**Kick-off: robot vacuum and mop with a self-emptying dock**

Families with pets want clean floors every day without handling dust every day. We need a robot that vacuums and mops by itself, returns to its dock, charges there and empties itself. Plan for 50,000 sets a year.

**Robot**
- Passes between chair legs 400 mm apart, turns there, and goes under furniture with 110 mm clear.
- Drives at 0.25 m/s or more over hard floor and short carpet, and crosses 10 mm sills.
- Runs 2.5 hours at an average of 28 W.
- Gives at least 2,000 Pa of suction. Holds 250 ml of dust and 200 ml of water.
- Finds its way in the dark, stays off stairs and notices what it bumps into.
- Whatever stands highest takes 170 N from the front, when the robot meets a low edge at full speed.
- Lives with hair, grit and wet floors.

**Dock**
- Stands against a wall within 320 mm width, 220 mm depth and 350 mm height.
- Stores 2 litres of dust, which the user throws away without touching it.
- Runs on 230 V as a class II appliance to IEC 60335, with our stock mains lead (IEC 60320 C17 connector).

**Both**
- Robot and dock together weigh at most 7 kg, so that one person can carry the set home.
- Factory cost is at most 95 euros a set.

**Who makes it**
We are a household appliance maker with our own tool room, plastics shop and assembly lines. Our usual suppliers cover die casting, sheet metal, machining, printing and plating, rubber, wire forming, extrusion, fasteners, electronics, motors, batteries and filters.

The designer's answer:

**1. Loads from the house**

I allow 3.2 kg for the robot, about 31 N, and 2.7 kg for the dock. About half the robot's weight rests on the two drive wheels, 8 N each. If carpet resists with a fifth of the weight, each 70 mm wheel needs 3.1 N × 0.035 m = 0.11 N m. To climb a 10 mm sill it needs 8 N × √(35² − 25²) mm = 0.20 N m.

**2. A round body that turns where it stands**

A square body of this width gives the roller more room, but its diagonal is 495 mm, so it jams between legs 400 mm apart. The body is round, 350 mm wide and 351 mm long over the bumper's lip. The wheels stand 10 mm behind its centre, so it sweeps a circle of 2 × (176 + 10) = 372 mm when it turns.

**3. Seeing in the dark**

A camera keeps the top flat but needs light. I take a bought lidar, which looks out through a 9 mm slot. The turret tops out at 98 mm.

Three posts carry the turret's top. Each takes 170 / 3 = 57 N. With both ends held, the moment over their free 11.6 mm is 57 × 11.6 / 2 = 331 N mm. On a 6.2 mm post that gives about 14 MPa, a third of ABS's yield. Only the screw holds the post's foot. If it gives, the root bears twice the moment, about 26 MPa and more at its sharp corner, so the root needs a radius and this joint needs a test.

**4. Wheels beside a wide roller**

A motor in line with the wheel is simplest. It would start at the tyre's inner face, 111 mm from the centre, and with its encoder end at 74 mm. The roller reaches 81 mm. So the motor lies ahead of the tyre, and a flat gear case outside the tyre doubles as the suspension arm.

- Three spur stages give 4 × 3.67 × 3.83 = 56:1. The motor's 5 mN m becomes 0.22 N m after losses, with 0.7 N m at peak. At 83 rpm the robot drives at 0.30 m/s.
- At peak the last pinion carries 0.7 / 0.0184 = 38 N. Over a 5 mm face at module 0.8 that is roughly 32 MPa.
- The arm swings 24 degrees and drops the wheel 27 mm. Its spring pulls 8.1 N at a 46 mm lever, which is 5.8 N at the tyre. That is less than the wheel's share of the weight, so the arms rest on their upper stops and roller and mop stay on the floor.
- Every mesh pairs acetal with PA6. One motor pinion and one first gear serve both wheels and the roller, which saves tools. For cost, the slow axle runs in sintered bushes.

**5. Hair, carpet and sills**

The roller is 39 mm across and turns at 1,200 rpm through 8:1, with 0.05 N m rated. Its four V-shaped blades sweep hair to the middle. At this speed it runs in sealed ball bearings. Its carrier pivots 50 mm ahead of it and rises 5.7 mm over carpet. A silicone bellows keeps the air path closed.

A 31 degree ramp under the nose and skids on the belly and caster fork lead the robot over sills. The lowest part of the bumper stands at 13.5 mm.

**6. Dust above, water below**

One drawer at the rear holds both. A pump presses air into the tank and drives water through two valves to the cloth. The alternative, a pump in the water line, would need a wet coupling at the drawer. A bought 2,500 Pa blower stands beside the drawer and draws through a pleated filter.

**7. Emptying through the back**

Emptying downwards needs a plate under the robot and a duct through the water tank, which lies below the dust. So the robot backs up to the dock, and a door in its rear opens into a nozzle.

A fan beside this bag chamber would make the dock at least 212 + 118 = 330 mm wide. It goes below the bag.

I reckon with 18 kPa of suction, still to be measured. The lid then carries 0.018 × 212 × 130 = 496 N. Taken as a strip, a bare 2.2 mm lid would reach 47 MPa, about the yield of ABS. Ribs 9 mm deep at 26 mm pitch bring this to about 18 MPa.

**8. Power and leads**

2.5 hours at 28 W takes 70 Wh. Eight 18650 cells give 14.4 V × 5.2 Ah = 75 Wh. The dock feeds 19 V to two contacts, and the robot controls its own charge.

Leads run in forks that hold them clear of the roller head, with loops where arms and carrier move. Left and right pairs apart, no two sockets on the main board are alike.

**9. Bought parts**

Motors, side-brush gearmotors, lidar, blower, dock fan, pump, pack, mains supply, C18 inlet, sensors, bearings, bushes, filters, bag, pins and screws.

**Making, at 50,000 sets**

- Housings: injection-moulded ABS, mostly 1.8 to 2.2 mm thick and ribbed, which keeps the mass down. Most walls have 0.6 degrees of draft or more. Dock base, front panel and lower housing are ABS V0 and the motor pod PP V0, because they enclose mains parts.
- Gear cases: moulded PA6, with the gear bores cored along one pull so that the tool sets the centre distances.
- Windows: infrared-clear PC.
- Tyres and roller blades: TPE moulded over their cores.
- Bellows, motor rings and air coupling: moulded silicone or EPDM. Flat seals: die-cut foam.
- Axles, caster stem and mop studs: cold-headed stainless steel, for wet floors.
- The dock's long dirt pipe: sawn PVC tube, which needs no mould.

**Assembly**

1. Build wheel arms, roller head, caster and drawer separately. Grease the gears before closing the cases.
2. Fit sensors, contacts and caster to the chassis.
3. Lay in the wheel arms from above, screw down their covers and hook on the springs. Add the brush drives.
4. Fit roller head, blower, duct and pump, then the main board. Slide in the drawer.
5. Plug in the leads of the top with it lifted, and screw it down from below.
6. Add bumper, battery and mop.
7. Build the dock upwards from its base: dirt channel, supply, front panel, lower housing with fan, upper housing, bag chamber, lid.

For service, roller, guard, drawer, mop and the dock's lid come off without tools. The battery is behind two screws.

**Check against the brief**

- Between chair legs: met, 350 mm wide and 372 mm swept in a turn; the soft brushes reach further. Under furniture: met, 98 mm.
- Speed: met at 14.4 V, 0.30 m/s at rated load; on a nearly empty pack, to be tested.
- 10 mm sill: torque suffices and the bumper clears it by 3.5 mm. The mop rises only 4 mm, so on a narrow sill it alone would be 10 − 4 = 6 mm short. Two skids ahead of it, 3.5 mm off the floor, lift the tail by 10 − 3.5 = 6.5 mm. Its springs then push it down by 2 mm, which leaves the cloth 10 − (6.5 − 2) = 5.5 mm below the sill's top, so two ramps on its front edge start 7 mm up. Grip is to be tested, most of all with the tail raised, when only the springs press the wheels down. So is the mop, also on a sill that it meets at a slant.
- Run time: not shown. A new pack's rated 75 / 28 = 2.7 hours leave 7 % for the charge that remains at cut-off, to be tested. An aged pack will fall short, which calls for cells above 2.6 Ah, unless the buyer, still to be asked, counts new packs only.
- Suction: the blower is rated at 2,500 Pa; what reaches the roller is to be tested.
- Dust: the room measures about 280 ml (89 × 105 × 32 mm, less the latch's corner and the lid's seal); how far it fills before the inlet clogs is to be tested. Water: met, about 250 ml against 200 (113 × 112 × 20 mm, less the mop's towers).
- Darkness: met by the lidar. Stairs and bumps: four cliff sensors and a bumper with 4 mm of travel, to be tested. The turret has no bump switch, which is a real gap under low edges. When the wheels drive and the lidar sees no movement, the controller takes it for a bump, which is to be tested.
- 170 N on the turret: to be tested.
- Hair, grit and wet floors: to be tested. The gear cases' seams have no gaskets.
- Finding the dock, charging and emptying there: to be tested.
- Dock size: met with the lid on, 278 × 193 × 316 mm, hooks and shield included. The mains plug at the rear adds depth, to be tested: it has 220 − 185 = 35 mm, and if it needs more, the inlet must sit deeper. On fixed hinges the open lid would need about 233 mm of depth, 13 mm too much, and 485 mm of height. So it has hooks that are open below, and lifts off its pins within the dock's own depth. Until the fan draws, only its weight holds its rear down, so its seal is to be tested. Missed in height while the bag is changed: the bag's 129 mm collar has to rise over the chamber's rim at 311 mm, which takes 440 mm of height, so from under a shelf the dock must come forward. Whether the 350 mm hold then too is a question to the buyer, not yet answered.
- Stored dust: the bag has room for about 2.7 litres. A grip in the bag's collar keeps hands off the dust. Two litres lie about 90 mm deep and the inlet starts at 68 mm, so dust may clog the inlet first. That is to be tested, and may call for a higher inlet. Dust would also fall out of an open collar. I take a bag whose collar has a shutter that closes as the bag is drawn out; spilling is to be tested.
- Class II and IEC 60335: to be tested. Mains lead: met by the C18 inlet.
- Mass: met by estimate, 5.9 kg.
- Volume: the processes suit 50,000 sets a year; cycle times and cavities are still to be worked out.
- Cost: not costed, so the 95 euros need a priced parts list before release. Shared gears, plain bushes and the sawn pipe serve it.

Two more weak spots stay open. The dock doesn't sense an open lid or a full bag, and needs a lid switch and a pressure sensor. A robot stranded on its roller can break the clamps of the roller head, which needs a stop above the roller. A third is gone: on fixed hinges, a lid forced past its stop would tip the dock. On its open hooks it slips off the pins instead.

design.py (build123d, millimetres) builds the pieces and their assembly, and ends with product, the parts list, where each made piece names the folder of its shop programs. Its other words: bodies: what moves as one, the first standing still; joins: how the copies of a body hold; joints: a tree, each at 0 in the pose drawn; stops: copies that meet at the end of a range; couples: gears, screws, belts and cables; followers: pushed along until they touch; rolls: how it runs on the floor; springs: their two ends; cables: drawn only; order: each copy with the way it comes from, and how far; show: about six seconds of the product at work; along: threaded on before the wire is fixed; slings: cloth or cord fast to two bodies; bends: pressed aside as the other moves; limbs: a latch, tab or flap that bends as part of its piece; yearly: how many are made in a year; spec: the ratings, loads, sizes and flows of such a product; drives: what moves each axis; tools: tool points with their payload. Part 1 of 5:

FILE: design.py
"""Robot vacuum and mop, 350 mm, with its self-emptying dock. +y is forward, +x the robot's right."""
import functools
import math

from build123d import *


ADD, CUT, KEEP = Mode.ADD, Mode.SUBTRACT, Mode.INTERSECT
SIDES = (1, -1)


def polar(radius, angle, centre=(0, 0)):
    return centre[0] + radius * math.cos(math.radians(angle)), centre[1] + radius * math.sin(math.radians(angle))


def both(*points):
    """Points on the right, then their mirror images on the left."""
    return [(side * x, y) for side in SIDES for x, y in points]


def swung(point, pivot, angle):
    dx, dy = point[0] - pivot[0], point[1] - pivot[1]
    return polar(math.hypot(dx, dy), math.degrees(math.atan2(dy, dx)) + angle, pivot)


# ---- Mouldings and screws
WALL, THIN, RIB = 2.0, 1.8, 1.4
DRAFT, SKIN_DRAFT, POST_DRAFT = 0.6, 1.0, 1.5
LEAN = math.tan(math.radians(DRAFT))
PLAY, LAND = 0.2, 2.8  # a seat is plain for the length of its land, and drafted beyond
BIG = dict(d=2.9, pilot=2.4, clear=3.3, boss=6.2, grip=8.5, head=5.5, high=2.4)  # thread-forming screw 2.9
SMALL = dict(d=2.2, pilot=1.85, clear=2.6, boss=4.8, grip=5.6, head=4.2, high=1.8)  # thread-forming screw 2.2
SUNK_HEAD = 4.4  # countersink for ISO 7050, 2.2

# ---- Body
BODY_R, BODY_H = 175, 79
SHOULDER_R, SHOULDER_Z, SHOULDER_BLEND, SKIRT_Z = 174, 74, 0.8, 15.5
RIM_R, FLANGE_R, LID_R = 150, 151, 143
DECK_Z, LID_Z = 76, 78
CEILING_Z = DECK_Z - WALL
INNER_R, INNER_Z = 165.5, 66  # the wall behind the bumper, and its seam with the top shell
GAP_SLANT, BUMPER_END, RIM_END, RIM_CORNER = 25, (151, 2.5), (151, -5.5), 4
BELLY_Z, BELLY_R, LEDGE_Z, LEDGE_R = 10, 143, 15.7, 152.5  # a ramp of 31 degrees lifts the nose on to a sill
SKID_X, SKID_Y, SKID_Z = 40, (12, 28), 7  # skids that lead a sill under the roller guard
TAIL_SKID_X, TAIL_SKID_Y, TAIL_SKID_Z = 66, (-81, -53), 3.5  # skids that lift the tail, so that the mop gets on to a sill
FLOOR_Z = BELLY_Z + WALL
WALL_END_Y = -20
GRILLE_Y, GRILLE_Z, GRILLE_PITCH, GRILLE_SLOT, GRILLE_SLOTS = (-62, -26), 29, 4, 1.8, 9
SHELL_SCREWS, SHELL_SEAT_Z = both((62, 128), (76, 46), (71, -128)), 60
LID_PEGS = [(-90, 40), (90, 40), (0, -110)]

# ---- Bumper
BUMPER_TRAVEL = 4
LIP_R, LIP_Z, LIP_FROM = 176, 25, 19
FRONT_WINDOW, FRONT_WINDOW_Z = (54, 27, 5), 48
SIDE_WINDOW, SIDE_WINDOW_AT, SIDE_WINDOW_BLEND = (19, 32, 9), (33.5, 45), 1.2
STRIP_R, STRIP_FROM, STRIP_BOSS_Z = 157, 34, 23
STRIP_SCREWS = both(polar(171.3, 38), polar(171.3, 68))
STRIP_PEGS, STRIP_PEG_D = both(polar(162.2, 52)), 4
RETURN_X, RETURN_Z, RETURN_Y, RETURN_D = 40, 30, (149, 166), 6  # bumper springs
BUFFERS, BUFFER_WIDE = [(52, BUMPER_TRAVEL), (125, 1.5 * BUMPER_TRAVEL)], 2.4  # x, and the gap ahead
FLAG_X, FLAG_Y, FLAG_Z, FLAG_WIDE, SWITCH_Z = 84, 131, (26, 28.4), 12, 22  # level vanes for the bumper switches

# ---- Turret and keys
TURRET, TURRET_SIZE, TURRET_CORNER, TURRET_BOW, CAP_SIZE = (0, 16), 78, 24, 300, 63
SLOT_Z, TURRET_Z = (83, 92), 98
TURRET_POSTS = [polar(34.8, a, TURRET) for a in (90, 210, 330)]
LIDAR_D, LIDAR_HOLE, LIDAR_SEAT_Z = 60, 62, 65
LIDAR_SCREWS = both((33, TURRET[1] - 30), (33, TURRET[1] + 30))
KEYS, KEYS_SIZE, KEYS_RIM, KEY_PITCH, KEY_TRAVEL = (0, 102.5), (19, 42), 1.2, 18, 0.3
KEY_BOARD, KEY_BOARD_Z, KEY_Z = (44, 34), 68.5, 72.8  # tact switches 6 x 6 x 4.3
KEY_SCREWS, KEY_SOCKET, KEY_PLAY = both((15, KEYS[1] - 12), (15, KEYS[1] + 12)), (18.2, KEYS[1] + 4), 0.2
KEY_PLACES = [(0, KEYS[1] + side * KEY_PITCH / 2) for side in SIDES]

# ---- Gear cases; u runs outward from the motor's face
PLANE_A, PLANE_B, CASE_DEEP, CASE_WALL, PIN_D = (2.6, 7.6), (8.2, 13.2), 14, 1.7, 2
CASE_WIDE = CASE_DEEP + WALL
PIN_U, PIN_LONG, PIN_BOSS = -1.2, 18, 4.6  # the gears' pins are shut in at both ends; pins and teeth are greased for life (PAO grease, NLGI 2)
SHIFT, BACKLASH = 0.4, 0.16
PINION, FIRST_WHEEL = (0.5, 12, SHIFT), (0.5, 48, -SHIFT)  # module, teeth, profile shift
FIRST_PINION, SECOND_WHEEL = (0.7, 12, SHIFT), (0.7, 44, -SHIFT)
SECOND_PINION, AXLE_WHEEL = (0.8, 12, SHIFT), (0.8, 46, -SHIFT)
IDLER_WHEEL, ROLLER_WHEEL = (0.7, 32, -SHIFT), (0.7, 24, SHIFT)
MOTOR_D, MOTOR_LONG, MOTOR_HOLES, MOTOR_NOSE, SHAFT_U, ENCODER_LONG = 24.4, 31, 17, 6.2, 7, 6  # 370 can


def centres(a, b):
    return a[0] * (a[1] + b[1]) / 2


# ---- Wheel modules, points as (y, z)
TRACK, TYRE_D, TYRE_WIDE, HUB_D, LUGS = 240, 70, 18, 60, 18
AXLE, PIVOT, ARM_SWING, CASE_X = (-10, TYRE_D / 2), (54, 21), 24, 130
SECOND_AT = polar(centres(SECOND_PINION, AXLE_WHEEL), 0, AXLE)
FIRST_AT = polar(centres(FIRST_PINION, SECOND_WHEEL), 0, SECOND_AT)
MOTOR_WAY = 75
MOTOR_AT = polar(centres(PINION, FIRST_WHEEL), MOTOR_WAY, FIRST_AT)
MOTOR_SCREWS = [polar(MOTOR_HOLES / 2, MOTOR_WAY + side * 90, MOTOR_AT) for side in SIDES]
CASE_SCREWS = [polar(22.4, 90, AXLE), polar(22.4, 220, AXLE), (48.5, 30.5)]
AXLE_D, AXLE_LONG, AXLE_COLLAR, BUSH_D, BUSH_LONG = 5, 26, (7.5, 1.5), 8, 6
KNURL_STEP = 0.4  # an end with a knurl of 0.5 pitch (DIN 82) is so much thinner than its journal, so that its crests pass the bushes
AXLE_END_D = AXLE_D - KNURL_STEP
PIVOT_D, PIVOT_LONG, PIVOT_END, TUBE_U = 3, 45, 152.3, -17
TOE, TOE_R, TOE_ROOT_R, HORN, ANCHOR_Y, ANCHOR_Z, PEG_D = (42, 26), 1.5, 2.4, (44, 67), -27, 53, 4
SPRING_U, WHEEL_SPRING_D = 8, 6.5
WELL_X, WELL_Y, BULGE, WELL_TOP = (107, 151), (-50.5, 63), (87, 11.2), 73.2
SADDLE_X = (109.4, 112.6)
WELL_SCREWS, OUTER_SCREW, OUTER_EAR_Z = [(122, -55.5), (110, 68)], (156, -26), 26  # the outer one stands higher, over the ledge
LIFT_SWITCH = (117.5, 38.5)

# ---- Roller head, points as (y, z)
ROLLER, ROLLER_D, ROLLER_HALF, SLEEVE_D, CHEVRON = (-20, 19.5), 39, 81, 22, 9
HOOD_R, HEAD_X, HEAD_HALF, HEAD_Z, HEAD_RIM_Z = 21.5, (-86, 90), 28, 9, 19
HEAD_PIVOT, HEAD_SWING, HEAD_DROP, HEAD_ARM_X, STUB_D, HEAD_TAIL = (30, 21), 6.5, 1, 48, 5, 12
COAMING_Z, HEAD_OPENING = 16, (-105, 92.5, -52, 11)
CLAMP_X, CLAMP_SCREW_Y = 53, 38
IDLER_AT = polar(centres(IDLER_WHEEL, ROLLER_WHEEL), 115, ROLLER)
ROLLER_FIRST_AT = polar(centres(FIRST_PINION, IDLER_WHEEL), 80, IDLER_AT)
ROLLER_MOTOR_WAY = 8
ROLLER_MOTOR_AT = polar(centres(PINION, FIRST_WHEEL), ROLLER_MOTOR_WAY, ROLLER_FIRST_AT)
ROLLER_MOTOR_SCREWS = [polar(MOTOR_HOLES / 2, ROLLER_MOTOR_WAY + side * 90, ROLLER_MOTOR_AT) for side in SIDES]
ROLLER_CASE_SCREWS = [(-42.5, 45.5), (-9, 33)]
HEAD_SCREWS = [(ROLLER[0] + side * 24.8, 15.5) for side in SIDES]
DOG_AF, DRIVE_BEARING, DRIVE_BEARING_U, END_BEARING = 10, (12, 18, 4), 1.6, (5, 11, 5)  # ball bearings 6701 and 685: bore, outside, width
JOURNAL_D = DRIVE_BEARING[0]
THROAT, THROAT_Y, THROAT_Z = (56, 14, 3), -37, 47
GUARD_HOOKS_X, HOOK_WIDE, BARB = (-62, 62), 12, 0.6

# ---- Caster, side brushes, battery
CASTER, CASTER_TRAIL, CASTER_D, CASTER_WIDE, FORK_D, CASTER_ROOF_Z, STEM_D, SOCKET_Z = (0, 123), 6, 24, 14, 42, 34, 4, 54
SWIVEL_BUSH = (7, 4)  # outside and length
STEM_END_D = STEM_D - KNURL_STEP
BRUSH, BRUSH_ANGLE, BRUSH_REACH, BRUSH_ARMS, BRISTLE_FAN = (108, 97.5), 28, 78, 3, 5.5
BRUSH_Z, BRUSH_HUB_D, BRUSH_ARM, SQUARE = (2.5, 9), 24, 22, 6
GEARMOTOR_WAY, GEARMOTOR_EAR, SEAT_Z = 222, 21, 23
GEARMOTOR_SCREWS = both(*(polar(GEARMOTOR_EAR, GEARMOTOR_WAY + side * 90, BRUSH) for side in SIDES))
PACK, PACK_AT = (135, 37, 37), (-4.8, 76)  # eight 18650 cells
BATTERY_BAY, BATTERY_ROOF_Z, HATCH_SEAT_Z = (-73, 73, 56.5, 95.5), 52, 15
HATCH_SCREWS, PACK_SOCKET, PACK_SOCKET_SIZE = both((79.5, 72)), (69, PACK_AT[1]), (6, 12, 1)

# ---- Bin and tank
BAY_X, BAY_Y, BAY_TOP, RAIL_X = 58.6, -56, 66, 54
BIN_X, BIN_Y, BIN_R, BIN_Z = 58.6, -55.9, 174.8, 12.2
TANK_Z, DUST_Z, BIN_TOP, LINTEL_Z = BIN_Z + THIN, 36, 68, 70.1
PORT, PORT_Z, RECESS_X, RECESS_Y = (40, 16, 3), 46, 22.5, -165
DOOR_PIN, DOOR_PIN_LONG, DOOR_SWING, DOOR_WIRE, DOOR_COIL_R, DOOR_COILS = (-168.3, 60.5), 50, 60, 0.4, 1.5, 6
LATCH, LATCH_SIZE, LATCH_NECK, LATCH_Z, LATCH_TRAVEL, LATCH_PIN_LONG = (-45, -154), (22, 8, 1.6), 14, (47, 63), 3, 26
LID_HOOK_X, LID_HOOK_WIDE, LID_BARB_Z, LID_BARB = 12, 8, 62.2, 0.5
FLAP_T, FLAP_STUDS, FLAP_STUD_D, FLAP_SWING = 0.6, both((22, 61.5)), 2, 60
FILTER_X, MESH_X, FILTER_Y, FILTER_SEAL, FILTER_SQUEEZE, PLEATS = (35, 49), (32.5, 34.8), (-149, -59), 2.1, 0.7, 35
SEAT_FROM, SEAT_SLANT = -124, 5.5  # from here on the right wall closes in, and meets the duct's gasket as a wedge
AIR_AT, VALVE_D, DRIPS = (-49.5, 29), 4, both((30, -108))
AIR_SEAT_WIDE, AIR_SEAT_Y, AIR_SEAT_TOP = 22, -51.1, 36.6  # the bay's wall steps round the air coupling's flange and takes the push of its lip
FILL_AT, FILL_D, FILL_RECESS, FILL_DEEP = (-141, 25.6), 12, (-151, -122, 17.3, 33.9, 2), 2.2  # in the left wall, as (y, z)
MOP_Y, CLOTH, MOP_FLOAT, MOP_STUDS, MOP_STUD_D, MOP_BUSH_D, MOP_BUSH_Z = -83, 3, (-2, 4), both((38, -124)), 4, 8, (17, 24)
MOP_BUSH_BORE = 4.8  # free; pressed into its seat, the bush closes to a sliding fit on the stud, under its head
MOP_TOP, MOP_GRIP_Y, MOP_GRIP_Z = BIN_Z - MOP_FLOAT[1], (-113, -92), SKIRT_Z - MOP_FLOAT[1] - PLAY
MOP_RAMP_X, MOP_RAMP_LONG, MOP_RAMP_Z = 30, 12, (1.2, 7)  # ramps that lead a sill under the mop's front edge
FOAM, FOAM_SQUEEZE, LID_SEAL, LID_SQUEEZE = 4, 1.2, 3, 0.8  # foam seals and how far they give: most of them, and that of the bin's lid
FILTER_TOP = BIN_TOP - LID_SEAL + LID_SQUEEZE
INLET_SEAL, INLET_SEAL_T, INLET_FRAME_T, BAY_FACE = 5.6, 3, 1.6, BAY_Y + 2.4 - (THROAT_Z - BELLY_Z) * LEAN
INLET_FRAME, INLET_RAIL = (75, 33, 2), (35, 39.9, -50.2)  # the rails: from x, to x, and their front

# ---- Fan, pump, sensors and boards
FAN, FAN_D, FAN_Z, FAN_EYE, FAN_SEAT_Z = (97, -93), 62, (21, 46), 30, 18
DUCT_GAP, DUCT_END, DUCT_SIZE, DUCT_Z = 2.5, 120, (48, 16), 49
DUCT_SCREWS = [polar(38, 120, FAN), polar(38, -98, FAN)]
PUMP, PUMP_D = (-88, -92), 21
CLIFFS = [(140, 72), (155.5, 28.5), (140, 108), (155.5, 151.5)]  # radius, bearing
SENSOR_EAR = 10
FRONT_SENSOR, WALL_SENSOR, SENSOR_SEAT_Z = (0, 140), (156.5, 17), 46
RECEIVER, RECEIVER_Z, RECEIVER_EYE = (83, -144), 60, 8
BIN_SENSOR, MOP_SENSOR = (-62.3, -80), (161, 225)  # the second as radius, bearing
SPEAKER, SPEAKER_D = (-156, -46), 28
CONTACT_ANGLE, CONTACT_WIDE, CONTACT_T, CONTACT_TOP, CONTACT_SCREW_R, CONTACT_TAB_R = 24, 18, 0.38, 38, 167, 161
PILLAR_R, PILLAR_HALF, CONTACT_PLAY = 173.8, CONTACT_WIDE / 2 + 1.5, 0.25  # each contact wraps a pillar, flush with the skirt
FORKS, FORK_SLOT = {"left front": (-42, 17, 50, 68), "left rear": (-68, -60, 46, 64), "right": (99.5, -20, 28, 42)}, 3.6  # for the leads: x, y, floor of the slot, top
BOARD, BOARD_AT, BOARD_Z, BOARD_T = (132, 62), (0, 87), 59, 1.6
BOARD_SCREWS = both((60, 61.5), (60, 111))
SOCKETS = {  # place and JST series; no two that serve different loads have the same series and number of pins
    "left wheel": (-45, 60.5, "PH"), "roller": (-31, 60.5, "XH"), "pump": (-22, 60.5, "ZH"), "lidar": (-12, 60.5, "ZH"), "rear sensors": (1, 60.5, "ZH"), "fan": (14, 60.5, "PH"), "charge": (27, 60.5, "XH"), "right wheel": (44, 60.5, "PH"),
    "battery": (57, 87, "VH"), "right brush": (61.5, 98, "PH"), "left brush": (-61.5, 98, "PH"), "speaker": (-61.5, 76, "ZH"), "left rim": (-44, 113.5, "ZH"), "right rim": (44, 113.5, "ZH"), "keys": (42, 106.5, "ZH")}

# ---- Dock, about the middle of its footprint
DOCKED, DOCK_GAP = 252, 80  # from the robot's centre when docked; how far the robot has driven off
DOCK_HALF, DOCK_BACK, DOCK_FRONT, DOCK_BOW, DOCK_CORNER, DOCK_WALL = 138, -90, 90.5, 309, 22, 2.2
FOOT_Z, SEAM_Z, MOUTH_Z, DOCK_H = 3, 171, 304, 316
BASE_Z, UNDER_DECK_Z = FOOT_Z + DOCK_WALL, SEAM_Z - DOCK_WALL
WAIST = (SEAM_Z - FOOT_Z) * LEAN
PANEL_Y, PANEL_TOP, BAND_Z, BAND_T = 34, 148, (44, 75), 1.1
ALCOVE_X, ALCOVE_Y, ALCOVE_TOP, PAD_X, PAD_Y, PAD_Z = 78, 72, 119, (39, 72), 78, (75, 108)
BEACON_WINDOW, BEACON_Z = (72, 38, 3), 96
SHIELD_HALF, SHIELD_Z, SHIELD_CORNER, SHIELD_PROUD, SHIELD_BLEND = 125, (124, 294), 34, 4.5, 1.5
LAMP, LAMP_Z = (24, 3), 284
LID_SEAM, LID_SEAM_DEEP = (2, 3), 0.4  # the groove round the top of the lid, from its edge
SHIELD_PEGS, SHIELD_HOLE, SHIELD_LANDS = both((90, 270), (90, 190)), 5.2, (200, 260)  # (x, z)
BLOCK_X, BLOCK_Y, LEAF_Z, LEAF_WIDE, LEAF_T = (54, 76), 86, 30, 8, 0.5
LEAF_Y, LEAF_X, LEAF_SCREW_X, LEAF_RISE, LEAF_NOSE, LEAF_ARM, LEAF_TAIL, LEAF_R = 62, (38, 57), 43, 70, 100, 31.2, 4, 1.5
BRACKETS, BRACKET_Y = both((86, 60)), 56  # (x, z) of the front panel's screws
BEACON_BOARD, BEACON_Y, BEACON_SCREWS = (70, 30), 57, both((31, 86), (31, 106))
BEACON_SOCKETS = {"supply": (-15, 87.5), "contacts": (17, 87.5), "deck": (-20.5, 104.5)}  # (x, z)
BEAM_X, BEAM_Z, BEAM_MASK, BEAM_SLIT, BAFFLE_X, BAFFLE_Z = 10, 100, (9.3, 26, 90, 106), 1.6, 5, (94, 108)  # the homing beams
MOUTH, NOZZLE_Z, NOZZLE_BACK = (58, 32, 4), 52, 20
INTAKE, RISER, CHANNEL_D, CHANNEL_TOP, RISER_D, RISER_WALL = (0, 42), (-110, -8), 36, 32, 36, 2
CHANNEL_WAY = math.degrees(math.atan2(RISER[1] - INTAKE[1], RISER[0] - INTAKE[0]))
COVER_EARS = [(polar(along, CHANNEL_WAY, INTAKE), CHANNEL_WAY + turn) for along, turn in ((26, -90), (96, -90), (10, 90), (106, 90))]
COVER_SCREWS = [polar(25, way, root) for root, way in COVER_EARS]
INLET_Z, INLET_D, ELBOW_Z = 268, 30, (236, 290)
CHAMBER, CHAMBER_Z, CHAMBER_RIM_Z = (-86, 126, -74, 56), SEAM_Z + DOCK_WALL, 311.3
CHAMBER_SCREWS, TOWER_SCREWS, TOWER_SEAT_Z = [(-56, -46), (-56, 28), (96, 34), (-8, -50)], both((118, -72), (116, 42)), 91
DOCK_FAN, DOCK_FAN_D, DOCK_FAN_Z, DOCK_EYE, POD_Z = (62, -22), 104, (58, 122, 162), 48, 50
POD_SCREWS, POD_EAR_Z, POD_EAR = [polar(66, a, DOCK_FAN) for a in (90, 210, 332)], 160, 4.2
SUPPLY, SUPPLY_AT, SUPPLY_Z = (80, 44), (-45, -54), 13
SUPPLY_SCREWS = [(SUPPLY_AT[0] + i * 36, SUPPLY_AT[1] + j * 18) for i in SIDES for j in SIDES]
MAINS_AT, VENT_X, VENT_Z, VENT_PITCH, VENTS, VENT_SLOT = (22, 17), (39, 63, 87), 34, 6, 9, (18, 2.6, 1.2)
FEET = both((100, -66), (100, 46))
HINGE, HINGES_X, LID_LIFT, KNUCKLE, LUG, HINGE_R, HINGE_PIN = (-94, MOUTH_Z), (100, 40, -40, -100), 60, 18, 3.6, 4, (4, 26)
MAGNETS, MAGNET, MAGNET_GAP = both((45, 72)), (6, 3), 0.3  # the lid's catch
DEEP_RIB, FLUTE, FLUTE_PITCH = 9, (11, 4), 24  # these carry 18 kPa of suction on the chamber and its lid
DECK_SOCKET, DECK_SOCKET_SIZE = (-30, 68), (12, 6, 1)  # the lamp and the bag's sensor plug in here, from above
BAG_SENSOR, BAG_EYE = (18, 215), 5  # (y, z) in the chamber's left wall
HOUSING_SPRUE, CHAMBER_SPRUE = (-10, -20), (10, 0)  # the floor under each has a hole for its stub


# ---------------------------------------------------------------- sketches and features
def rect(x0, x1, y0, y1, r=0):
    with BuildSketch() as sketch:
        with Locations(((x0 + x1) / 2, (y0 + y1) / 2)):
            RectangleRounded(abs(x1 - x0), abs(y1 - y0), r) if r else Rectangle(abs(x1 - x0), abs(y1 - y0))
    return sketch.sketch


def oblong(size, at=(0, 0), grow=0):
    """A rectangle (wide, high, corner radius) about a point."""
    half_x, half_y, r = size[0] / 2 + grow, size[1] / 2 + grow, max(size[2] + grow, 0.3) if len(size) > 2 else 0
    return rect(at[0] - half_x, at[0] + half_x, at[1] - half_y, at[1] + half_y, r)


def discs(d, *points, bore=0):
    with BuildSketch() as sketch:
        with Locations(*(points or [(0, 0)])):
            Circle(d / 2)
            if bore:
                Circle(bore / 2, mode=CUT)
    return sketch.sketch


def outline(*points):
    area = sum(a[0] * b[1] - b[0] * a[1] for a, b in zip(points, points[1:] + points[:1]))
    with BuildSketch() as sketch:
        Polygon(*(points if area > 0 else points[::-1]), align=None)
    return sketch.sketch


def hexagon(across):
    return outline(*(polar(across / math.sqrt(3), a) for a in range(0, 360, 60)))


def hull(*circles, grow=0):
    """The taut band round circles (centre, radius), given anticlockwise."""
    circles = [(c, r + grow) for c, r in circles]
    ways = [math.degrees(math.atan2(b[1] - a[1], b[0] - a[0]) - math.acos((ra - rb) / math.dist(a, b))) for (a, ra), (b, rb) in zip(circles, circles[1:] + circles[:1])]
    with BuildSketch() as sketch:
        with BuildLine():
            for k, (centre, r) in enumerate(circles):
                ahead, r_ahead = circles[(k + 1) % len(circles)]
                sweep = (ways[k] - ways[k - 1]) % 360
                ThreePointArc(*(polar(r, ways[k - 1] + sweep * t, centre) for t in (0, 0.5, 1)))
                Line(polar(r, ways[k], centre), polar(r_ahead, ways[k], ahead))
        make_face()
    return sketch.sketch


def rounded(shape, r, where=lambda corner: True):
    with BuildSketch() as sketch:
        add(shape)
        fillet([corner for corner in sketch.vertices() if where(corner)], r)
    return sketch.sketch


def twin(shape):
    """A sketch and its mirror image across x = 0."""
    with BuildSketch() as sketch:
        add(shape)
        mirror(about=Plane.YZ)
    return sketch.sketch


def wedge(start):
    """The sector ahead of the centre, from that bearing to its mirror image."""
    return outline((0, 0), polar(300, start), (0, 400), polar(300, 180 - start))


def prism(sketch, start, end, draft=DRAFT, along="Z"):
    """The sketch, true at start, drawn to end and narrowing by the draft. Along X it is drawn in (y, z), along Y in (x, z)."""
    plane, sign = {"Z": (Plane.XY, 1), "X": (Plane.YZ, 1), "Y": (Plane.XZ, -1)}[along]
    plane = plane.offset(sign * start)
    way = plane.z_dir * math.copysign(1, sign * (end - start))
    solids = []
    for face in sketch.faces():
        solid = extrude(plane * face, abs(end - start), dir=way, mode=Mode.PRIVATE).solid()
        if draft:
            solid = solid.draft([f for f in solid.faces() if abs(f.normal_at().dot(way)) < 0.5], Plane(plane.origin, z_dir=way), draft)
        solids.append(solid)
    return solids[0] if len(solids) == 1 else Part(solids)


def pad(sketch, start, end, draft=DRAFT, along="Z", mode=ADD):
    add(prism(sketch, start, end, draft, along), mode=mode)


def pocket(sketch, mouth, floor, draft=DRAFT, along="Z"):
    pad(sketch, mouth, floor, draft, along, CUT)


def block(sketch, start, end, along="Z"):
    pad(sketch, start, end, 0, along)


def pierce(sketch, start, end, along="Z"):
    pad(sketch, start, end, 0, along, CUT)


def seat_hole(sketch, floor, mouth, land=LAND):
    """A hole that grips: plain at its floor, and opening toward the mouth."""
    end = floor + math.copysign(land, mouth - floor)
    pierce(sketch, floor, end)
    pocket(sketch, end, mouth, -SKIN_DRAFT)


def lead_in(d, points, mouth, way, size=0.4):
    """A chamfer at the mouth of bores that run on that way along z."""
    pocket(discs(d + 2 * size, *points), mouth, mouth + way * (size + 0.1), 45)


def turned(*profile, at=(0, 0)):
    """A body of revolution about z from (radius, z) points."""
    return Pos(*at) * revolve(Plane.XZ * outline(*profile), Axis.Z, mode=Mode.PRIVATE)


def bosses(points, root, seat, screw=BIG, along="Z"):
    """Screw bosses from a wall's inner face to their seat, cored to the wall."""
    pad(discs(screw["boss"] + 2 * LEAN * abs(seat - root), *points), root, seat, along=along)
    pocket(discs(screw["pilot"], *points), seat, root + math.copysign(0.6, root - seat), along=along)


def posts(points, under, seat, screw=BIG):
    """Tall screw posts, cored from under the floor."""
    root = BIG["boss"] + 0.6 + 2 * math.tan(math.radians(POST_DRAFT)) * (seat - under)
    pad(discs(root, *points), under, seat, POST_DRAFT)
    pocket(discs(root - 3.4, *points), under, seat - screw["grip"], POST_DRAFT)
    pocket(discs(screw["pilot"], *points), seat, seat - screw["grip"])


def wells(points, mouth, seat, draft=DRAFT):
    """Sunk towers that take a screw's head and its driver."""
    bore = 7 + 2 * math.tan(math.radians(draft)) * abs(seat - mouth)
    pad(discs(bore + 3.2, *points), mouth, seat, draft)
    pocket(discs(bore, *points), mouth, seat + math.copysign(WALL, mouth - seat), draft)
    pierce(discs(BIG["clear"], *points), mouth, seat)


@functools.cache
def teeth(gear):
    """Involute spur teeth, 20 degrees, the first on +x."""
    module, count, shift = gear
    pitch, angle = module * count / 2, math.radians(20)
    base, tip, root = pitch * math.cos(angle), pitch + module * (1 + shift) - 0.04, pitch - module * (1.25 - shift)
    thick = module * (math.pi / 2 + 2 * shift * math.tan(angle)) - BACKLASH / 2

    def half(r):
        roll = math.acos(min(base / r, 1))
        return math.degrees(thick / (2 * pitch) + math.tan(angle) - angle - math.tan(roll) + roll)

    step, flank = 360 / count, [max(base, root), (max(base, root) + tip) / 2, tip]
    with BuildLine() as tooth:
        for side in SIDES:
            ThreePointArc(*(polar(r, side * half(r)) for r in flank))
            if root < base:
                Line(polar(root, side * half(root)), polar(base, side * half(root)))
        Line(polar(tip, -half(tip)), polar(tip, half(tip)))
        Line(polar(root, half(root)), polar(root, step - half(root)))
    return Face(Wire([edge.rotate(Axis.Z, k * step) for k in range(count) for edge in tooth.edges()]))


def mirrored(part):
    with BuildPart() as other:
        add(part)
        mirror(about=Plane.YZ, mode=Mode.REPLACE)
    return other.part


# ---------------------------------------------------------------- body
def behind(corner, inset=0):
    """All that lies behind the two slanted lines through this corner."""
    slope = math.tan(math.radians(GAP_SLANT))
    x, y = corner[0], corner[1] - inset / math.cos(math.radians(GAP_SLANT))
    return outline(*((side * (x + dx), y - slope * dx) for side, dx in ((-1, 40), (-1, -20), (1, -20), (1, 40))), (x + 40, -200), (-x - 40, -200))


def skin(inset):
    """The body's drafted side, so far in from the outer face."""
    return turned((0, SKIRT_Z), (BODY_R - inset, SKIRT_Z), (SHOULDER_R - inset, SHOULDER_Z), (0, SHOULDER_Z))


def well_plan(inset=0):
    """A wheel well seen from above: the box over tyre and gear case, and the bulge over the motor."""
    x0, x1, y0, y1, bx, by = WELL_X[0] + inset, WELL_X[1] - inset, WELL_Y[0] + inset, WELL_Y[1] - inset, BULGE[0] + inset, BULGE[1] + inset
    return rounded(outline((x0, y0), (x1, y0), (x1, y1), (bx, y1), (bx, by), (x0, by)), 5 - inset, lambda c: abs(c.X - x0) + abs(c.Y - by) > 1)


def hatch_plan(grow=0):
    x0, x1, y0, y1 = BATTERY_BAY
    return rect(x0 - grow, x1 + grow, y0 - grow, y1 + grow, 2 + grow) + hull(*((p, 5 + grow) for p in HATCH_SCREWS))


def round_the_rim(sketch, places):
    """Copies of a sketch drawn facing +x, at (radius, bearing) places."""
    return Sketch([face for r, a in places for face in (Rot(0, 0, a) * Pos(r, 0) * sketch).faces()])


CONTACT_BEARINGS = [-90 + side * CONTACT_ANGLE for side in SIDES]
CONTACT_SCREWS, CONTACT_PLACES = [polar(CONTACT_SCREW_R, a) for a in CONTACT_BEARINGS], [(0, a) for a in CONTACT_BEARINGS]
FLOOR_SENSOR_SCREWS = [polar(r - SENSOR_EAR, a) for r, a in (*CLIFFS, MOP_SENSOR)] + [(BIN_SENSOR[0] - SENSOR_EAR, BIN_SENSOR[1])]
SWITCH_SCREWS = both((FLAG_X, FLAG_Y - 12))
CLAMP_SCREWS = both((CLAMP_X, CLAMP_SCREW_Y))
TOE_Z = swung(TOE, PIVOT, ARM_SWING)[1] - TOE_R


def floor_under(point):
    """The top of the dished floor under a screw."""
    share = (math.hypot(*point) + 2 - BELLY_R) / (LEDGE_R - BELLY_R)
    return FLOOR_Z + min(max(share, 0), 1) * (LEDGE_Z - BELLY_Z)


def make_chassis():
    ledge_top, inner = LEDGE_Z + WALL, INNER_R - 1
    with BuildPart() as chassis:
        # dished floor, out to the skirt at the rear, with the wall behind the bumper
        add(turned((0, BELLY_Z), (BODY_R - 2.4, BELLY_Z), (BODY_R - 2.4, ledge_top), (LEDGE_R - 0.6, ledge_top), (BELLY_R - 0.6, FLOOR_Z), (0, FLOOR_Z)))
        pierce(rect(-200, 200, WALL_END_Y - 2, 200) - discs(2 * inner), BELLY_Z, ledge_top)
        add(turned((inner - WALL, LEDGE_Z), (inner, LEDGE_Z), (INNER_R, INNER_Z), (INNER_R - WALL, INNER_Z)) & prism(rect(-200, 200, WALL_END_Y, 200), LEDGE_Z, INNER_Z))
        # its notches for the sensors, bumper springs and vanes
        pocket(rect(-24, 24, 155, 170) + rect(155, 170, SIDE_WINDOW_AT[0] - 9, SIDE_WINDOW_AT[0] + 7), INNER_Z, 33)
        pocket(twin(oblong((RETURN_D + 2 * BUMPER_TRAVEL, 20), (RETURN_X, 160))), INNER_Z, RETURN_Z - RETURN_D / 2 - PLAY)
        pocket(twin(oblong((FLAG_WIDE + 2 * BUMPER_TRAVEL + 1, 24), (FLAG_X, 140))), INNER_Z, FLAG_Z[0] + 0.05)
        pad(twin(rect(RETURN_X - 5.2, RETURN_X + 5.2, RETURN_Y[0] - WALL, RETURN_Y[0] + 6) - rect(RETURN_X - 3.3, RETURN_X + 3.3, RETURN_Y[0] - 0.1, 170)), BELLY_Z, RETURN_Z + 5)
        for x, gap in BUFFERS:  # ribs that stop the bumper
            face = math.sqrt((SHOULDER_R - WALL + 0.1) ** 2 - (x + BUFFER_WIDE / 2) ** 2) - gap
            add(prism(twin(oblong((BUFFER_WIDE, 16), (x, face - 8))), INNER_Z, LEDGE_Z) - turned((0, LEDGE_Z), (inner - 1, LEDGE_Z), (INNER_R - 1, INNER_Z), (0, INNER_Z)))
        # wheel wells: coaming, pivot saddles, drop stop and the lift switch's seat
        pad(twin(well_plan() - well_plan(WALL)), BELLY_Z, PIVOT[1])
        pad(twin(rect(*SADDLE_X, PIVOT[0] - 5, WELL_Y[1] - 1) + rect(WELL_X[1] - 1, PIVOT_END + 2, PIVOT[0] - 3.2, PIVOT[0] + 3.2) & discs(2 * inner - 1)), BELLY_Z, PIVOT[1])
        pad(twin(rect(CASE_X - 6, CASE_X - 3, TOE[0] - 6, TOE[0])), BELLY_Z, TOE_Z)
        block(twin(oblong((8, 11.8), LIFT_SWITCH) - oblong((5.2, 9), LIFT_SWITCH)), BELLY_Z, FLOOR_Z + 2)
        # roller head: coaming and the saddles of its stubs
        pad(rect(-BULGE[0] - 1, BULGE[0] + 1, HEAD_OPENING[3] + PLAY, HEAD_OPENING[3] + PLAY + WALL), BELLY_Z, COAMING_Z)
        pad(twin(rect(HEAD_ARM_X + 1.9, HEAD_ARM_X + 4.5, HEAD_PIVOT[0] - 6, CLAMP_SCREW_Y - 2)), BELLY_Z, HEAD_PIVOT[1] + STUB_D / 2 + PLAY)
        # bin bay
        pad(rect(-BAY_X - 2.4, BAY_X + 2.4, -180, BAY_Y + 2.4, 2) - rect(-BAY_X, BAY_X, -190, BAY_Y) & discs(2 * BODY_R - 7), BELLY_Z, BAY_TOP)
        pocket(oblong((THROAT[0] + 2 * INLET_SEAL + 1.6, 6), (0, BAY_Y + 1)), BAY_TOP, THROAT_Z - THROAT[1] / 2 - INLET_SEAL - 0.4)
        pocket(rect(BAY_X - 2, BAY_X + 4, FAN[1] - 27.6, FAN[1] + 27.6), BAY_TOP, DUCT_Z - 3.4)
        pocket(oblong((10, 9.4), BIN_SENSOR), BAY_TOP, SEAT_Z - PLAY)
        # battery bay and caster well, open from below
        x0, x1, y0, y1 = BATTERY_BAY
        pad(hatch_plan(WALL + 0.3), BELLY_Z, HATCH_SEAT_Z + WALL)
        pad(rect(x0 - WALL, x1 + WALL, y0 - WALL, y1 + WALL, 2 + WALL), BELLY_Z, BATTERY_ROOF_Z + WALL)
        pad(discs(FORK_D + 7, CASTER), BELLY_Z, CASTER_ROOF_Z + WALL)
        pad(discs(SWIVEL_BUSH[0] + 4.2, CASTER), CASTER_ROOF_Z + WALL, SOCKET_Z - 0.3)
        pocket(hatch_plan(0.3), BELLY_Z, HATCH_SEAT_Z)
        pocket(rect(*BATTERY_BAY, 2), BELLY_Z, BATTERY_ROOF_Z)
        pocket(discs(FORK_D + 3, CASTER), BELLY_Z, CASTER_ROOF_Z)
        pack_end = PACK_AT[0] + PACK[0] / 2 + PLAY
        pad(rect(pack_end, pack_end + 1.7, y0 - 1, y0 + 10) + rect(pack_end, pack_end + 1.7, y1 - 10, y1 + 1), BATTERY_ROOF_Z, HATCH_SEAT_Z + WALL)
        pierce(oblong(PACK_SOCKET_SIZE, PACK_SOCKET, 0.1), BATTERY_ROOF_Z, BATTERY_ROOF_Z + WALL)
        for floor, mouth, way in ((CASTER_ROOF_Z - 0.3 + SWIVEL_BUSH[1], CASTER_ROOF_Z, 1), (SOCKET_Z - SWIVEL_BUSH[1], SOCKET_Z - 0.3, -1)):  # the swivel's bushes stand 0.3 proud
            seat_hole(discs(SWIVEL_BUSH[0] - 0.08, CASTER), floor, mouth)
            lead_in(SWIVEL_BUSH[0], [CASTER], mouth, way)
        pocket(discs(STEM_D + 1.6, CASTER), CASTER_ROOF_Z, SOCKET_Z)
        pad(discs(BIG["boss"] + 0.2, *HATCH_SCREWS), HATCH_SEAT_Z + WALL, HATCH_SEAT_Z + 10)
        pocket(discs(BIG["pilot"], *HATCH_SCREWS), HATCH_SEAT_Z, HATCH_SEAT_Z + BIG["grip"])
        # seats of the bumper switches, the fan, the pump and the speaker
        pad(twin(oblong((14.8, 4), (FLAG_X, FLAG_Y - 5.5)) - oblong((11.1, 6), (FLAG_X, FLAG_Y - 5.5))), BELLY_Z, FLAG_Z[0] - 1)
        pad(discs(42, FAN, bore=38), BELLY_Z, FAN_SEAT_Z)
        pad(discs(PUMP_D + 7.6, PUMP, bore=PUMP_D + 4), BELLY_Z, FLOOR_Z + 12)
        pad(oblong((9, 14), SPEAKER) - oblong((5.1, 20), SPEAKER), BELLY_Z, ledge_top + 6)
        # stiffening ribs
        pad(rect(-RIB / 2, RIB / 2, HEAD_OPENING[3] + 1, y0 - 1) + twin(rect(28, 28 + RIB, HEAD_OPENING[3] + 1, y0 - 1) + rect(22, 92, 104, 104 + RIB)) + rect(-140, -BAY_X - 1, -70, -70 + RIB) + rect(-100, -BAY_X - 1, -115, -115 + RIB), BELLY_Z, COAMING_Z - 0.5)
        # forks that hold the leads clear of the roller head
        for x, y, floor, top in FORKS.values():
            pad(oblong((FORK_SLOT + 4.8, 2.6), (x, y)), BELLY_Z, top)
            pocket(oblong((FORK_SLOT, 4), (x, y)), top, floor)
        # bosses, posts and screw towers
        for points, seat, screw in ((both(*WELL_SCREWS), PIVOT[1], BIG), (both(OUTER_SCREW), OUTER_EAR_Z, BIG), (GEARMOTOR_SCREWS, SEAT_Z, BIG), (FLOOR_SENSOR_SCREWS, SEAT_Z, SMALL), (SWITCH_SCREWS, SWITCH_Z, SMALL),
                                    (CLAMP_SCREWS, HEAD_PIVOT[1] + STUB_D / 2 + PLAY, BIG)):
            pad(discs(screw["boss"] + 0.3, *points), BELLY_Z, seat)
            add([prism(discs(screw["pilot"], p), seat, min(seat - screw["grip"], floor_under(p))) for p in points], mode=CUT)
        bosses([p for p in BOARD_SCREWS if p[1] < y1], BATTERY_ROOF_Z + WALL, BOARD_Z, SMALL)
        bosses([FRONT_SENSOR], CASTER_ROOF_Z + WALL, SENSOR_SEAT_Z, SMALL)
        posts([p for p in BOARD_SCREWS if p[1] > y1], BELLY_Z, BOARD_Z, SMALL)
        posts([WALL_SENSOR], BELLY_Z, SENSOR_SEAT_Z, SMALL)
        posts(both(RECEIVER), BELLY_Z, RECEIVER_Z - 5, SMALL)
        posts(DUCT_SCREWS, BELLY_Z, DUCT_Z)
        wells(SHELL_SCREWS, BELLY_Z, SHELL_SEAT_Z)
        # pillars of the charging contacts
        pad(round_the_rim(rect(CONTACT_SCREW_R, PILLAR_R, -PILLAR_HALF, PILLAR_HALF), CONTACT_PLACES) - oblong((2 * BAY_X + 2, 400)), LEDGE_Z, CONTACT_TOP)
        pocket(round_the_rim(rect(CONTACT_SCREW_R - 1, PILLAR_R - WALL, THIN - PILLAR_HALF, PILLAR_HALF - THIN), CONTACT_PLACES) - oblong((2 * BAY_X + 5, 400)), CONTACT_TOP, ledge_top)
        bosses(CONTACT_SCREWS, ledge_top, CONTACT_TOP, SMALL)
        # the ramp under the rim, and the openings in the floor
        add(turned((BELLY_R, BELLY_Z), (LEDGE_R, LEDGE_Z), (190, LEDGE_Z), (190, 0), (BELLY_R, 0)), mode=CUT)
        pocket(twin(rect(WELL_X[0] + WALL + 0.3, WELL_X[1] - WALL - 0.3, WELL_Y[0] + WALL + 0.3, 28, 3) + rect(CASE_X - 1, WELL_X[1] - WALL - 0.3, 20, WELL_Y[1] - WALL - 0.3, 3)), ledge_top + 1, BELLY_Z - 1)
        pierce(rect(*HEAD_OPENING, 2), BELLY_Z, FLOOR_Z)
        pierce(rect(-RAIL_X, RAIL_X, -190, BAY_Y - 4, 4), BELLY_Z, FLOOR_Z)
        pocket(rect(-BAY_X - 0.05, BAY_X + 0.05, -190, -129), ledge_top + 1, BELLY_Z - 1)
        pocket(round_the_rim(oblong((8.6, 16.6, 1)), CLIFFS) + discs(11, *both(BRUSH)), ledge_top + 1, BELLY_Z - 1)
        # rails and rests of the inlet frame, and the skids
        lip, outer, front = INLET_RAIL
        pad(twin(rect(lip, outer, BAY_Y + 1, front) - rect(lip - 1, INLET_FRAME[0] / 2, BAY_Y, BAY_Y + 3.7)), BELLY_Z, THROAT_Z + 9)
        pad(twin(rect(20, 21.8, BAY_Y + 1, HEAD_OPENING[2] - PLAY)), BELLY_Z, THROAT_Z - INLET_FRAME[1] / 2)
        for x, (back, ahead), low, flat_long in ((SKID_X, SKID_Y, SKID_Z, 3), (TAIL_SKID_X, TAIL_SKID_Y, TAIL_SKID_Z, 11)):
            skid = outline((back, FLOOR_Z), (back + 0.5, low), (back + flat_long, low), (ahead, BELLY_Z), (ahead, FLOOR_Z))
            add(prism(skid, -100, 100, 0, "X") & prism(twin(oblong((WALL, 200), (x, 0))), BELLY_Z, low, 3))
        # seat of the air coupling: a recess for its flange, and a notch for its neck
        left, right = AIR_AT[0] - AIR_SEAT_WIDE / 2, AIR_AT[0] + AIR_SEAT_WIDE / 2
        pad(rect(left, right, BAY_Y + 0.6, AIR_SEAT_Y), BELLY_Z, AIR_SEAT_TOP)
        pocket(rect(left + THIN, right - THIN, BAY_Y - 2, COUPLING_Y + COUPLING_T + (BAY_TOP - AIR_AT[1]) * LEAN), BAY_TOP, FLOOR_Z)
        pocket(oblong((COUPLING_NECK + 2 * PLAY, 6), (AIR_AT[0], AIR_SEAT_Y)), AIR_SEAT_TOP, AIR_AT[1] - COUPLING_NECK / 2)
        # grooves for the pivots, and the pegs that guide the bumper strip
        for side in SIDES:
            pierce(discs(PIVOT_D + PLAY, PIVOT), side * (SADDLE_X[0] - 1), side * (PIVOT_END + 0.4), "X")
            pierce(hull((HEAD_PIVOT, STUB_D / 2 + 0.1), ((HEAD_PIVOT[0], HEAD_PIVOT[1] + 6), STUB_D / 2 + 0.2)), side * HEAD_ARM_X, side * (HEAD_ARM_X + 6), "X")
        block(discs(STRIP_PEG_D, *STRIP_PEGS), LEDGE_Z, SKIRT_Z - WALL)
    return chassis.part


def keys_plan(grow=0):
    r = KEYS_SIZE[0] / 2
    return hull(*(((0, KEYS[1] + side * (KEYS_SIZE[1] / 2 - r)), r + grow) for side in SIDES))


def grille(grow=0):
    return Sketch([face for k in range(GRILLE_SLOTS) for face in oblong((GRILLE_Y[1] - GRILLE_Y[0], GRILLE_SLOT, 0.8), (sum(GRILLE_Y) / 2, GRILLE_Z + k * GRILLE_PITCH), grow).faces()])


def rear_plan(inset=0):
    return rounded(discs(2 * (BODY_R - inset)) & behind(RIM_END, inset), RIM_CORNER - inset, lambda c: math.hypot(c.X, c.Y) > INNER_R)


def make_top_shell():
    slope = (BODY_H - SHOULDER_Z) / (SHOULDER_R - FLANGE_R)
    with BuildPart() as shell:
        # deck, and the raised rim and skirt of the rear half
        add(turned((0, INNER_Z), (INNER_R, INNER_Z), (INNER_R - 0.1, 71.5), (RIM_R - 1, DECK_Z), (0, DECK_Z)))
        add(prism(rear_plan(), SKIRT_Z, BODY_H + 1, SKIN_DRAFT) & turned((RIM_R - 1, SKIRT_Z), (180, SKIRT_Z), (180, SHOULDER_Z - slope * (180 - SHOULDER_R)), (FLANGE_R, BODY_H), (RIM_R, BODY_H - 0.7), (RIM_R - 0.2, DECK_Z - 1), (RIM_R - 1, DECK_Z - 1)))
        fillet([edge for edge in shell.edges() if (edge @ 0.5).Z > SHOULDER_Z - 1 and math.hypot((edge @ 0.5).X, (edge @ 0.5).Y) > FLANGE_R + 5], SHOULDER_BLEND)
        add(turned((0, SKIRT_Z), (INNER_R + 1.2, SKIRT_Z), (INNER_R + 0.3, INNER_Z), (INNER_R - WALL, INNER_Z), (INNER_R - WALL - 0.1, 70), (RIM_R - 1.3, CEILING_Z), (0, CEILING_Z)), mode=CUT)
        add(prism(rear_plan(WALL), SKIRT_Z, BODY_H, SKIN_DRAFT) & turned((RIM_R + 1, SKIRT_Z), (180, SKIRT_Z), (180, SHOULDER_Z - WALL - slope * (180 - SHOULDER_R)), (RIM_R + 2, BODY_H - 2.3)), mode=CUT)
        # ways for the bin and the contacts, exhaust and speaker grilles, eyes of the docking receivers
        pocket(rect(-BAY_X - 0.9, BAY_X + 0.9, -190, -150), SKIRT_Z, LINTEL_Z)
        pocket(round_the_rim(rect(CONTACT_SCREW_R, 180, -PILLAR_HALF - 0.6, PILLAR_HALF + 0.6), CONTACT_PLACES) + rect(-BAY_X - 6, BAY_X + 6, -190, -150), SKIRT_Z, CONTACT_TOP + 0.8)
        for side in SIDES:
            pocket(grille(0.1), side * BODY_R, side * 155, along="X")
        pocket(discs(RECEIVER_EYE, *both((RECEIVER[0], RECEIVER_Z))), -160, -148, along="Y")
        # bosses, the ribs that keep the bin and the inlet frame down, and the catch of the bin's latch
        bosses(SHELL_SCREWS, CEILING_Z, SHELL_SEAT_Z)
        bosses(LIDAR_SCREWS, CEILING_Z, LIDAR_SEAT_Z)
        bosses(KEY_SCREWS, CEILING_Z, KEY_BOARD_Z, SMALL)
        pad(twin(rect(25, 25 + RIB, -144, BAY_Y - 2)) + rect(-25.5, 25.5, -100, -100 + RIB), CEILING_Z, LINTEL_Z)
        pad(twin(rect(20, 20 + RIB, BAY_FACE - 1, BAY_FACE + 3)), CEILING_Z, THROAT_Z + INLET_FRAME[1] / 2 + PLAY)
        catch = Sketch([face for side in SIDES for face in rect(LATCH[0] + side * 1.6, LATCH[0] + side * 3.4, -180, HOOK_Y[0]).faces()])
        add(prism(catch, DECK_Z, LINTEL_Z) & turned((0, LINTEL_Z), (SHOULDER_R - 1, LINTEL_Z), (SHOULDER_R - 1, SHOULDER_Z - 1), (FLANGE_R, BODY_H - 1), (0, BODY_H - 1)))
        pierce(discs(LIDAR_HOLE, TURRET) + keys_plan(-KEYS_RIM) + discs(BIG["clear"], *TURRET_POSTS) + discs(3.3, *LID_PEGS), CEILING_Z, DECK_Z)
    return shell.part


def make_lid():
    with BuildPart() as lid:
        add(turned((0, DECK_Z), (LID_R, DECK_Z), (LID_R - 0.05, LID_Z - 0.6), (LID_R - 0.6, LID_Z), (0, LID_Z)))
        block(discs(3, *LID_PEGS), DECK_Z, CEILING_Z)
        pierce(discs(LIDAR_HOLE, TURRET) + keys_plan(PLAY) + discs(BIG["clear"], *TURRET_POSTS), DECK_Z, LID_Z)
    return lid.part


def make_bumper():
    with BuildPart() as bumper:
        add(turned((BODY_R, SKIRT_Z), (SHOULDER_R, SHOULDER_Z), (FLANGE_R + 0.6, BODY_H), (FLANGE_R, BODY_H - 0.6), (FLANGE_R, BODY_H - WALL), (SHOULDER_R - WALL, SHOULDER_Z - 1.6), (BODY_R - WALL, SKIRT_Z)))
        fillet(bumper.edges().filter_by(GeomType.CIRCLE).filter_by_position(Axis.Z, SHOULDER_Z, SHOULDER_Z), SHOULDER_BLEND)
        pocket(behind(BUMPER_END), BODY_H, SKIRT_Z)
        add(turned((BODY_R - 1, SKIRT_Z), (LIP_R, SKIRT_Z), (LIP_R - 0.2, LIP_Z - 0.6), (BODY_R - 1, LIP_Z + 0.4)) & prism(wedge(LIP_FROM), SKIRT_Z, LIP_Z + 1, SKIN_DRAFT))
        pocket(oblong(FRONT_WINDOW, (0, FRONT_WINDOW_Z)), BODY_R + 1, 160, SKIN_DRAFT, "Y")
        pocket(oblong(SIDE_WINDOW, SIDE_WINDOW_AT), BODY_R + 1, 160, 5, "X")
        fillet([edge for edge in bumper.edges(Select.NEW) if min(math.hypot(end.X, end.Y) for end in edge.vertices()) > SHOULDER_R], SIDE_WINDOW_BLEND)
        # bosses for the strip, spring seats with their pegs, and the vanes of the switches
        pad(discs(SMALL["boss"], *STRIP_SCREWS), STRIP_BOSS_Z, SKIRT_Z)
        pocket(discs(SMALL["pilot"], *STRIP_SCREWS), SKIRT_Z, SKIRT_Z + SMALL["grip"])
        seats = both((RETURN_X, RETURN_Z))
        add(prism(discs(RETURN_D + 0.6, *seats), BODY_R, RETURN_Y[1], along="Y") & skin(1))
        pad(discs(3.8, *seats), RETURN_Y[1], RETURN_Y[1] - 5, 3, "Y")
        add(prism(twin(rect(FLAG_X - FLAG_WIDE / 2, FLAG_X + FLAG_WIDE / 2, *FLAG_Z)), 156, FLAG_Y, along="Y") & skin(1))
    return bumper.part

def make_bumper_strip():
    """Each peg lies in the point of a V window: the springs centre the bumper, and a blow from any side drives it back and askew."""
    r, reach = STRIP_PEG_D / 2 + 0.1, BUMPER_TRAVEL + 0.4
    with BuildPart() as strip:
        block(rounded(discs(2 * BODY_R - 1, bore=2 * STRIP_R) & wedge(STRIP_FROM), 3), SKIRT_Z - WALL, SKIRT_Z)
        for x, y in STRIP_PEGS:
            pierce(hull(((x, y + 0.05), r), ((x + reach, y + reach), r), ((x - reach, y + reach), r)), SKIRT_Z - WALL, SKIRT_Z)
        pierce(discs(SMALL["clear"], *STRIP_SCREWS), SKIRT_Z - WALL, SKIRT_Z)
        lead_in(SMALL["clear"], STRIP_SCREWS, SKIRT_Z - WALL, 1, (SUNK_HEAD - SMALL["clear"]) / 2)
    return strip.part


def make_front_window():
    with BuildPart() as window:
        add(prism(oblong(FRONT_WINDOW, (0, FRONT_WINDOW_Z), -0.2), 160, BODY_R + 1, along="Y") & (skin(0.1) - skin(WALL + 1)))
        add(prism(oblong(FRONT_WINDOW, (0, FRONT_WINDOW_Z), 2.5), 160, BODY_R + 1, along="Y") & (skin(WALL) - skin(WALL + 1.2)))
    return window.part


def make_side_window():
    with BuildPart() as window:
        add(prism(oblong(SIDE_WINDOW, SIDE_WINDOW_AT, 2), 160, BODY_R + 1, along="X") & (skin(WALL) - skin(WALL + 1.2)))
    return window.part


def cushion(size, corner):
    """The turret's plan: a square with bowed sides and round corners."""
    with BuildSketch() as sketch:
        reach = TURRET_BOW - size / 2
        half = (math.sqrt(2 * TURRET_BOW**2 - reach**2) - reach) / math.sqrt(2)
        with BuildLine():
            for a in range(0, 360, 90):
                ThreePointArc(polar(half, a - 45), polar(size / 2, a), polar(half, a + 45))
        make_face()
        fillet(sketch.vertices(), corner)
    return Pos(*TURRET) * sketch.sketch


def make_turret_base():
    with BuildPart() as base:
        pad(cushion(TURRET_SIZE, TURRET_CORNER), LID_Z, SLOT_Z[0], 3)
        chamfer(base.edges().group_by(Axis.Z)[-1], 0.8)
        pocket(cushion(TURRET_SIZE - 3.4, TURRET_CORNER - 1.7), LID_Z, SLOT_Z[0] - THIN, 3)
        pad(discs(BIG["boss"] + 0.2, *TURRET_POSTS), SLOT_Z[0] - 1, LID_Z)
        pierce(discs(LIDAR_HOLE, TURRET), SLOT_Z[0] - THIN, SLOT_Z[0])
        pocket(discs(BIG["clear"], *TURRET_POSTS), LID_Z, SLOT_Z[0])
    return base.part


def make_turret_bezel():
    shoulder = TURRET_Z - 2.4
    with BuildPart() as bezel:
        pad(cushion(TURRET_SIZE, TURRET_CORNER), shoulder, SLOT_Z[1])
        pad(cushion(TURRET_SIZE, TURRET_CORNER), shoulder, TURRET_Z, 68)
        pocket(cushion(TURRET_SIZE - 4, TURRET_CORNER - 2), SLOT_Z[1], shoulder - 1, 3)
        pierce(cushion(CAP_SIZE + 0.3, TURRET_CORNER - 6), TURRET_Z - THIN, TURRET_Z)
        pierce(cushion(CAP_SIZE - 6, TURRET_CORNER - 9), SLOT_Z[1], TURRET_Z)
        pad(discs(BIG["boss"] + 0.2, *TURRET_POSTS), shoulder - 1, SLOT_Z[0])
        pocket(discs(BIG["pilot"], *TURRET_POSTS), SLOT_Z[0], SLOT_Z[1] + 2)
    return bezel.part


def make_turret_cap():
    with BuildPart() as cap:
        pad(cushion(CAP_SIZE, TURRET_CORNER - 6), TURRET_Z - THIN, TURRET_Z, 3)
    return cap.part


def make_key_bezel():
    with BuildPart() as bezel:
        block(keys_plan() - keys_plan(-KEYS_RIM), DECK_Z, LID_Z + 0.3)
    return bezel.part


def make_key_panel():
    with BuildPart() as panel:
        block(keys_plan(), CEILING_Z - KEY_PLAY - 1.2, CEILING_Z - KEY_PLAY)
        pad(keys_plan(-KEYS_RIM - PLAY), CEILING_Z - KEY_PLAY, LID_Z + 0.2)
        pocket(keys_plan(-KEYS_RIM - 1), LID_Z + 0.2, LID_Z - 0.3, 78)
        pocket(keys_plan(-KEYS_RIM - PLAY - RIB), CEILING_Z - KEY_PLAY - 1.2, LID_Z - WALL)
        pad(discs(2.6, *KEY_PLACES), LID_Z - WALL, KEY_Z)
    return panel.part


def make_battery_hatch():
    with BuildPart() as hatch:
        block(hatch_plan(), BELLY_Z, BELLY_Z + THIN)
        pad(discs(9.4, *HATCH_SCREWS), BELLY_Z + THIN, HATCH_SEAT_Z)
        pocket(discs(6.2, *HATCH_SCREWS), BELLY_Z, HATCH_SEAT_Z - WALL)
        pierce(discs(BIG["clear"], *HATCH_SCREWS), BELLY_Z, HATCH_SEAT_Z)
        for dy in (-9, 9):  # ribs that carry the pack
            block(oblong((128, RIB), (0, PACK_AT[1] + dy)), BELLY_Z + THIN, BATTERY_ROOF_Z - PACK[2] - PLAY)
    return hatch.part


def bent_strip(start, heading, runs, thickness, radius):
    """The edge of a bent strip. runs: (straight length, turn after it); start lies on the middle of the thickness."""
    mid = radius + thickness / 2
    with BuildSketch() as sketch:
        with BuildLine():
            for side in SIDES:
                at, way = start, heading
                for length, turn in runs:
                    end = polar(length, way, at)
                    Line(polar(side * thickness / 2, way + 90, at), polar(side * thickness / 2, way + 90, end))
                    if turn:
                        hand = math.copysign(1, turn)
                        centre = polar(mid, way + hand * 90, end)
                        ThreePointArc(*(polar(mid - hand * side * thickness / 2, way - hand * 90 + turn * t, centre) for t in (0, 0.5, 1)))
                        end = polar(mid, way - hand * 90 + turn, centre)
                    at, way = end, way + turn
            for point, angle in ((start, heading), (at, way)):
                Line(polar(thickness / 2, angle + 90, point), polar(thickness / 2, angle - 90, point))
        make_face()
    return sketch.sketch


CONTACT_BEND, CONTACT_TAB, CONTACT_TAB_WIDE = 0.5, 6, 6
CONTACT_TAB_Z = CONTACT_TOP + CONTACT_T + CONTACT_BEND + CONTACT_TAB
CONTACT_RUNS = [(CONTACT_TAB, 90), (PILLAR_R + CONTACT_PLAY - CONTACT_TAB_R - 2 * CONTACT_BEND - CONTACT_T / 2, -90), (CONTACT_TOP - LEDGE_Z + CONTACT_PLAY - 2 * CONTACT_BEND, -90), (3, 0)]


def make_charging_contact():
    """Drawn facing +x: the solder tab, the flange on top of the pillar, the face, and the lip that hooks under the chassis."""
    with BuildPart() as contact:
        block(bent_strip((CONTACT_TAB_R, CONTACT_TAB_Z), -90, CONTACT_RUNS, CONTACT_T, CONTACT_BEND), -CONTACT_WIDE / 2, CONTACT_WIDE / 2, "Y")
        for side in SIDES:
            pierce(rect(CONTACT_TAB_R - 2, CONTACT_SCREW_R + 4.8, side * CONTACT_TAB_WIDE / 2, side * CONTACT_WIDE), CONTACT_TOP, CONTACT_TAB_Z)
        pierce(discs(SMALL["clear"], (CONTACT_SCREW_R, 0)), CONTACT_TOP, CONTACT_TOP + 1)
    return contact.part


# ---------------------------------------------------------------- gears and wheel modules
# Gear cases lie on their motor's face: x is the robot's y, y its z, and z runs outward.
def toothed_wheel(gear, plane, hub):
    """A rim of teeth on a central web."""
    module, count, shift = gear
    block(teeth(gear), *plane)
    rim = module * (count - 2.5 + 2 * shift) - 3.2
    if rim > hub + 3:
        pierce(discs(rim, bore=hub), plane[0], plane[0] + 1.5)
        pierce(discs(rim, bore=hub), plane[1] - 1.5, plane[1])


def running_bore():
    pierce(discs(PIN_D + 0.12), 0, CASE_DEEP)
    lead_in(PIN_D + 0.12, [(0, 0)], PLANE_A[0], 1, 0.3)


def make_motor_pinion():
    """The shaft bottoms in it."""
    with BuildPart() as gear:
        block(teeth(PINION), PLANE_A[0] - 0.2, PLANE_A[1] + 0.2)
        seat_hole(discs(1.95), SHAFT_U, PLANE_A[0] - 0.2)
        lead_in(2, [(0, 0)], PLANE_A[0] - 0.2, 1, 0.3)
    return gear.part


def make_first_gear():
    with BuildPart() as gear:
        toothed_wheel(FIRST_WHEEL, PLANE_A, 6)
        block(teeth(FIRST_PINION), PLANE_A[1] - 1.5, PLANE_B[1])
        running_bore()
    return gear.part
